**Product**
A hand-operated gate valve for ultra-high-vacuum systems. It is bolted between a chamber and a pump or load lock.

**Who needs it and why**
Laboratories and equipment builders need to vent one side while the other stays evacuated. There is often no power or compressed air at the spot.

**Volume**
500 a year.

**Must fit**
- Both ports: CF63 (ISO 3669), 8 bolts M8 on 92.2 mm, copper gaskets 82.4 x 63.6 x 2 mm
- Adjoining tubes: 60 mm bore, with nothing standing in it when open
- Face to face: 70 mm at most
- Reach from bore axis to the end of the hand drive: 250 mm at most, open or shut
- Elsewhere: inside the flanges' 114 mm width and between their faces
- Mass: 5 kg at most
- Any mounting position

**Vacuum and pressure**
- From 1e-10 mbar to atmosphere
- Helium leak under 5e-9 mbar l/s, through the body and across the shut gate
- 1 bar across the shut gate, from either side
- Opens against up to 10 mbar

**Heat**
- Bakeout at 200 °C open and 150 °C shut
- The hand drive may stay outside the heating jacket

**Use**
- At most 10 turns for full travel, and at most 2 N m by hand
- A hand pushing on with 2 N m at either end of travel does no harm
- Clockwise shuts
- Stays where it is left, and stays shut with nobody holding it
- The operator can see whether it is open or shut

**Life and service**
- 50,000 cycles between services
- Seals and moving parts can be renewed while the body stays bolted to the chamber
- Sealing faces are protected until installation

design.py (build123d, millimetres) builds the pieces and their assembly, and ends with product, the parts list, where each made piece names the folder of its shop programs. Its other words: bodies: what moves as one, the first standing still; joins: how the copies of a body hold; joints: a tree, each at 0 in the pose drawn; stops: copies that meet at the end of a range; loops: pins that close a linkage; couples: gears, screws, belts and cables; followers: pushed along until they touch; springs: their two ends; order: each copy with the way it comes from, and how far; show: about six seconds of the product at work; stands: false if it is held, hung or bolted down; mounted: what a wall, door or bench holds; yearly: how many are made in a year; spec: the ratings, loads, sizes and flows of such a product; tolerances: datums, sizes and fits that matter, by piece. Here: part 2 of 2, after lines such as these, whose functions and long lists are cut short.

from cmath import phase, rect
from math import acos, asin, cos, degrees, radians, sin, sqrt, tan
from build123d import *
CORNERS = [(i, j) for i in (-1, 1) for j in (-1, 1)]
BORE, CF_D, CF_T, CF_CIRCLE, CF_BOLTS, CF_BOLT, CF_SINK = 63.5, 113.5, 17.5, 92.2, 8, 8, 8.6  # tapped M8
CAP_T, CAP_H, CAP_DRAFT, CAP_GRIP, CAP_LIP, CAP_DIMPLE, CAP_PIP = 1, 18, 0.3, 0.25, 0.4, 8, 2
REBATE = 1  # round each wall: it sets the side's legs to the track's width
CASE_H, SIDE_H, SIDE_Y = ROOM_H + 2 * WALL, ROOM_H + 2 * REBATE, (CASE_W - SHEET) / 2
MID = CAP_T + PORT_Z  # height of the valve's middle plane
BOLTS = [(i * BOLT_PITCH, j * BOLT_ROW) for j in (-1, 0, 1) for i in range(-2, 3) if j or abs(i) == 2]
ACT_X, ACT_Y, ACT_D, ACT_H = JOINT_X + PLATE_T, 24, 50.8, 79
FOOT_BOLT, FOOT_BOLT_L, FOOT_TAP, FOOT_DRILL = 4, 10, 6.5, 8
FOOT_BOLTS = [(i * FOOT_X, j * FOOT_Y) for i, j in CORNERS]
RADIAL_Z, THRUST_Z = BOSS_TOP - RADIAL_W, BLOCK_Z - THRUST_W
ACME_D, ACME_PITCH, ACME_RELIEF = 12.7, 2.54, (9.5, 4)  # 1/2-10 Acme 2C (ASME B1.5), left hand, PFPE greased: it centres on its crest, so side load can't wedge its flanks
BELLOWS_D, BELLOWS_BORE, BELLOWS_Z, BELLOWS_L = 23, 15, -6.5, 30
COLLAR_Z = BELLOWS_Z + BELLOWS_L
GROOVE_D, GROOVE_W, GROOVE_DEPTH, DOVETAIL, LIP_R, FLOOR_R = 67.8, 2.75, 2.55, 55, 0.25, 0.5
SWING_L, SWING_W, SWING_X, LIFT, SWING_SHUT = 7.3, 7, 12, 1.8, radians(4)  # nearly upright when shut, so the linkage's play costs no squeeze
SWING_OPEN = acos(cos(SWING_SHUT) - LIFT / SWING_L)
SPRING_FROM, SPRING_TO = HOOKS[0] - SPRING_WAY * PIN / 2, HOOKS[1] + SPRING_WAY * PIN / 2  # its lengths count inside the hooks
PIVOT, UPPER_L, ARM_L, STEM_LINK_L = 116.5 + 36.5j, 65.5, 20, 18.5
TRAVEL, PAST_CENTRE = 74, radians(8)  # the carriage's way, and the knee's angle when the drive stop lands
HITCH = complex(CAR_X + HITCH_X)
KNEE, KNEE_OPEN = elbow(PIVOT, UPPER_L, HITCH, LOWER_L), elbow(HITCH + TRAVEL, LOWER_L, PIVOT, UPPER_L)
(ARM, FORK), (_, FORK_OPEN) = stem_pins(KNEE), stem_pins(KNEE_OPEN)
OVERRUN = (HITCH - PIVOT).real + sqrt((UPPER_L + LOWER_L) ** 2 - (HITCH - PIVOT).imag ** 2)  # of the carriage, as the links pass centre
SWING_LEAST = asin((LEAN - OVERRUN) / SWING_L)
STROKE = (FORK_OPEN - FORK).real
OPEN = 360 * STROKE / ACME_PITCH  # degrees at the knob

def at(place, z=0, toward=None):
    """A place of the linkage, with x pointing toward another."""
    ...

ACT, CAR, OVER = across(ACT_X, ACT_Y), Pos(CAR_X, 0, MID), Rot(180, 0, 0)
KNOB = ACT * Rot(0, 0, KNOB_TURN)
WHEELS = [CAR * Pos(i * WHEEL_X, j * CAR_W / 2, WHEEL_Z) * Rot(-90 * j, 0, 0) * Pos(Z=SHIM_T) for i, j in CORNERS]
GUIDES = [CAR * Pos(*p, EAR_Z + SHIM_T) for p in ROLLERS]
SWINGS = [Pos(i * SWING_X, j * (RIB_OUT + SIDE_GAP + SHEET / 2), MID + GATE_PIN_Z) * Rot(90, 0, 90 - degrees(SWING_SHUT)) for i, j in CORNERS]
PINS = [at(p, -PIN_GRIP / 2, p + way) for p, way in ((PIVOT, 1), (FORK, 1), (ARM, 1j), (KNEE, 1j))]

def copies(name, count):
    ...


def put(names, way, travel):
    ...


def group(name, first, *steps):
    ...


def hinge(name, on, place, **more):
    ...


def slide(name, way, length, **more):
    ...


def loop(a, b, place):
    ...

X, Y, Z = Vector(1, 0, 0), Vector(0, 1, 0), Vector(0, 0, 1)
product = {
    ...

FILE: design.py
    "joins": [
        # the body is tacked in a jig that lines up the ports' bolt holes, and brazed in one run of the vacuum furnace with nickel filler
        *[[f"Port flange-{n}", f"Case wall-{n}", "braze"] for n in (1, 2)],
        *[[a, b, "braze"] for a in copies("Case wall", 2) for b in ("Case side-1", "Body flange-1")],
        ["Case side-1", "Body flange-1", "braze"], ["Gate stop-1", "Case side-1", "braze"],
        *[[f"Stitch weld-{n}", b, "weld"] for n in range(1, 5) for b in (f"Case wall-{(n + 1) // 2}", "Body flange-1")],
        ["Anchor-1", "Bonnet-1", "braze"], ["Bellows tube-1", "Bonnet-1", "braze"],
        ["Bellows-1", "Bellows collar-1", "weld"], ["Bellows collar-1", "Bellows tube-1", "weld"],
        ["Guide bush-1", "Bellows collar-1", "press"], ["Key pin-1", "Stem-1", "press"],
        ["Radial bearing outer-1", "Bearing block-1", "press"],  # the nut is a push fit in the inner ring, and floats onto the thrust bearing
        ["Retaining ring-1", "Drive nut-1", "snap"],
        *[[f"Pin clip-{n}", f"Link pin-{n}", "snap"] for n in range(1, 5)],
        *[[f"Swing clip-{n}", f"Swing pin-{(n + 1) // 2}", "snap"] for n in range(1, 5)],
        *[[a, "Body flange-1", "press"] for a in copies("Bonnet dowel", 2)],
        *[[a, "Carriage-1", "press"] for a in ["Hitch pin-1", *copies("Axle", 4), *copies("Roller pin", 4)]],
        *[[a, "Gate-1", "press"] for a in copies("Gate pin", 2)],
        ["Gate O-ring-1", "Gate-1", "press"],  # past the dovetail's lips
    ],
    "joints": [
        hinge("knob", "body", ACT * Pos(Z=RADIAL_Z), range=[0, OPEN]),
        slide("stem", X, STROKE, at=list(ACT.position)),
        hinge("upper links", "body", at(PIVOT)),
        hinge("stem link", "stem", at(FORK)),
        hinge("lower link", "upper links", at(KNEE)),
        slide("carriage", X, TRAVEL, range=[-OVERRUN, TRAVEL]),
        hinge("swing 1", "carriage", SWINGS[0] * Pos(SWING_L, 0), range=[degrees(SWING_SHUT - end) for end in (SWING_OPEN, SWING_LEAST)]),
        *[hinge(f"swing {n}", "carriage", p * Pos(SWING_L, 0)) for n, p in enumerate(SWINGS[1:], 2)],
        hinge("gate", "swing 1", SWINGS[0]),
        *[hinge(f"wheel {n}", "carriage", p) for n, p in enumerate(WHEELS, 1)],  # they roll on the case as the carriage moves
        *[hinge(f"roller {n}", "carriage", p) for n, p in enumerate(GUIDES, 1)],
        slide("lower cap", -Z, 40, loose=True),
        slide("upper cap", Z, 90, loose=True),
    ],
    "couples": [{"follows": "stem", "drive": "knob", "ratio": ACME_PITCH / 360, "left": True, "between": ["Stem-1", "Drive nut-1"]},
                *[{"follows": f"swing {n}", "drive": "swing 1", "ratio": 1, "between": [f"Swing link-{n}", f"Gate pin-{(n + 1) // 2}"]} for n in (2, 3, 4)],
                {"follows": "gate", "drive": "swing 3", "ratio": -1, "between": ["Gate pin-2", "Swing link-3"]}],
    "loops": [loop("stem link", "upper links", at(ARM)), loop("lower link", "carriage", at(HITCH))],
    "followers": [{"joint": "swing 1", "between": ["Gate-1", "Gate stop-1"], "toward": -1}],
    "stops": [
        {"joint": "stem", "at": 0, "between": ["Drive stop-1", "Drive nut-1"]},
        {"joint": "stem", "at": STROKE, "between": ["Stem-1", "Drive nut-1"]},
    ],
    "springs": [
        {"copy": "Gate spring-1", "from": ["carriage", list(SPRING_FROM)], "to": ["gate", list(SPRING_TO)]},
        # the bellows is a seal that stretches with the stem, and returns nothing
        {"copy": "Bellows-1", "from": ["stem", [ACT_X + BELLOWS_Z, ACT_Y, MID]], "to": ["body", [ACT_X + COLLAR_Z, ACT_Y, MID]]},
    ],
    "order": [
        group("brazed body", "Case side-1", put("Gate stop-1", Z, 30), put("Case wall-1", -Z, 20), put("Case wall-2", Z, 20), put("Body flange-1", X, 20),
              put(copies("Stitch weld", 4), -X, 10), put("Port flange-1", -Z, 20), put("Port flange-2", Z, 20)),
        group("brazed bonnet", "Bonnet-1", put("Anchor-1", -X, 20), put("Bellows tube-1", X, 20)),
        {"put": ["@brazed body"]}, put(copies("Bonnet dowel", 2), X, 20),
        group("sealed stem", "Stem-1", put("Bellows-1", X, 80), put("Bellows collar-1", X, 50)),
        group("gate", "Gate-1", put("Gate spring-1", Z, 20), put(copies("Gate pin", 2), Y, 60),
              *[put(f"Swing link-{n}", Y * j, 20) for n, (i, j) in enumerate(CORNERS, 1)]),
        group("carriage", "Carriage-1", put("Lower link-1", -Z, 20), put("Hitch pin-1", -Z, 20), put("@gate", -Z, 20),
              put(copies("Swing pin", 2), Y, 75), put(copies("Swing clip", 4), Z, 10),
              *[put(what, p.z_axis.direction, 20) for n, p in enumerate(WHEELS, 1)
                for what in (f"Shim-{n}", [f"Dry bearing outer-{n}", f"Dry bearing inner-{n}"], f"Axle-{n}")],
              *[put(what, Z, 20) for n in range(1, 5)
                for what in (f"Side shim-{n}", [f"Side bearing outer-{n}", f"Side bearing inner-{n}"], f"Roller pin-{n}")],
              put("Gate O-ring-1", -Z, 10)),
        # the pinned links square the stem before its collar is welded; the bush is pressed with a pilot through its slot and the stem, so the bellows stays untwisted
        group("mechanism", "@brazed bonnet", put("Upper link-1", -Z, 40), put("Stem link-1", Z, 40), put("Upper link-2", Z, 40),
              put(["Link pin-1", "Link pin-3"], -Z, 40), put("@sealed stem", X, 70), put("Link pin-2", -Z, 40),
              put("Guide bush-1", X, 50), put("Key pin-1", Y, 40), put("@carriage", -X, 30), put("Link pin-4", -Z, 40),
              *[put(f"Pin clip-{n}", -p.x_axis.direction, 8) for n, p in enumerate(PINS, 1)]),
        put("Bonnet gasket-1", X, 20), put("@mechanism", X, 180), put(copies("Bonnet screw", len(BOLTS)), X, 30),
        put("Housing-1", X, 80),  # its screws are tightened once the nut, run onto the stem, has centred it
        *[{"put": [f"Housing screw-{n}"], "path": [[FOOT_BOLT_L + 0.3, 0, 0], [0, *p]]} for n, p in enumerate(FOOT_BOLTS, 1)],
        group("drive", "Bearing block-1", put(["Radial bearing outer-1", "Radial bearing inner-1"], X, 20),
              put(["Thrust race-1", "Thrust cage-1"], -X, 10), put("Drive nut-1", -X, 40), put("Retaining ring-1", X, 20)),
        put("@drive", X, 30), put(copies("Block screw", 4), X, 20),  # the nut turns as it runs onto the stem
        put("Drive stop-1", X, 20), put("Stop screw-1", X, 30),
        put("Knob-1", X, 20), put("Set screw-1", KNOB.x_axis.direction, 20),
        put("Dust cap-1", -Z, 25), put("Dust cap-2", Z, 25),
    ],
    "show": [{"move": {"upper cap": 90}, "seconds": 0.8}, {"move": {"knob": OPEN}, "seconds": 3}, {"move": {"knob": 0}, "seconds": 3}],
    "stands": False,
    "mounted": copies("Port flange", 2),  # in use, with the caps off
    "tolerances": {  # the heights that set the O-ring's squeeze
        "Case side": {"datums": [[0, SIDE_Y, -SIDE_H / 2]], "features": [{"at": [0, SIDE_Y, SIDE_H / 2], "place": 0.02}]},
        "Case wall": {"datums": [[BORE, 0, 0]], "features": [{"at": [0, SIDE_Y, REBATE], "place": 0.03}]},
        "Gate": {"datums": [[0, 0, 0]], "features": [{"at": [GROOVE_D / 2, 0, GROOVE_DEPTH], "place": 0.03, "ra": 0.8}]},
    },
    "spec": {
        "mates": [["Port flange-1", "CF63 flange", [0, 0, CAP_T], [0, 0, -1]], ["Port flange-2", "CF63 flange", [0, 0, 2 * MID - CAP_T], [0, 0, 1]]],
        "vacuum": [*copies("Case wall", 2), "Case side-1", *copies("Port flange", 2), "Body flange-1", "Bonnet gasket-1", "Bonnet-1",
                   "Bellows tube-1", "Bellows collar-1", "Bellows-1", "Stem-1", "Gate-1"],  # its walls; links and carriage lie in it too
        "mbar": 1e-10, "bake_c": 200, "bar": 1, "range_c": [15, 60], "grams": 4400,  # baked open, actuator and all, but worked at 60 at most; 150 shut
        "flows": [{"of": "air", "bar": 1, "in": [0, 0, CAP_T + 5], "out": [0, 0, 2 * MID - CAP_T - 5], "open": {"knob": OPEN}, "shut": {"knob": 0}, "bore": BORE}],
        "work": [{"drive": "knob", "by": "hand", "out": "carriage", "travel": TRAVEL}],
        "loads": [{"on": "Gate-1", "newtons": 1300, "way": [0, 0, 1]}, {"joint": "knob", "newton_metres": 2}],  # seal force and one bar; a firm hand
    },
}
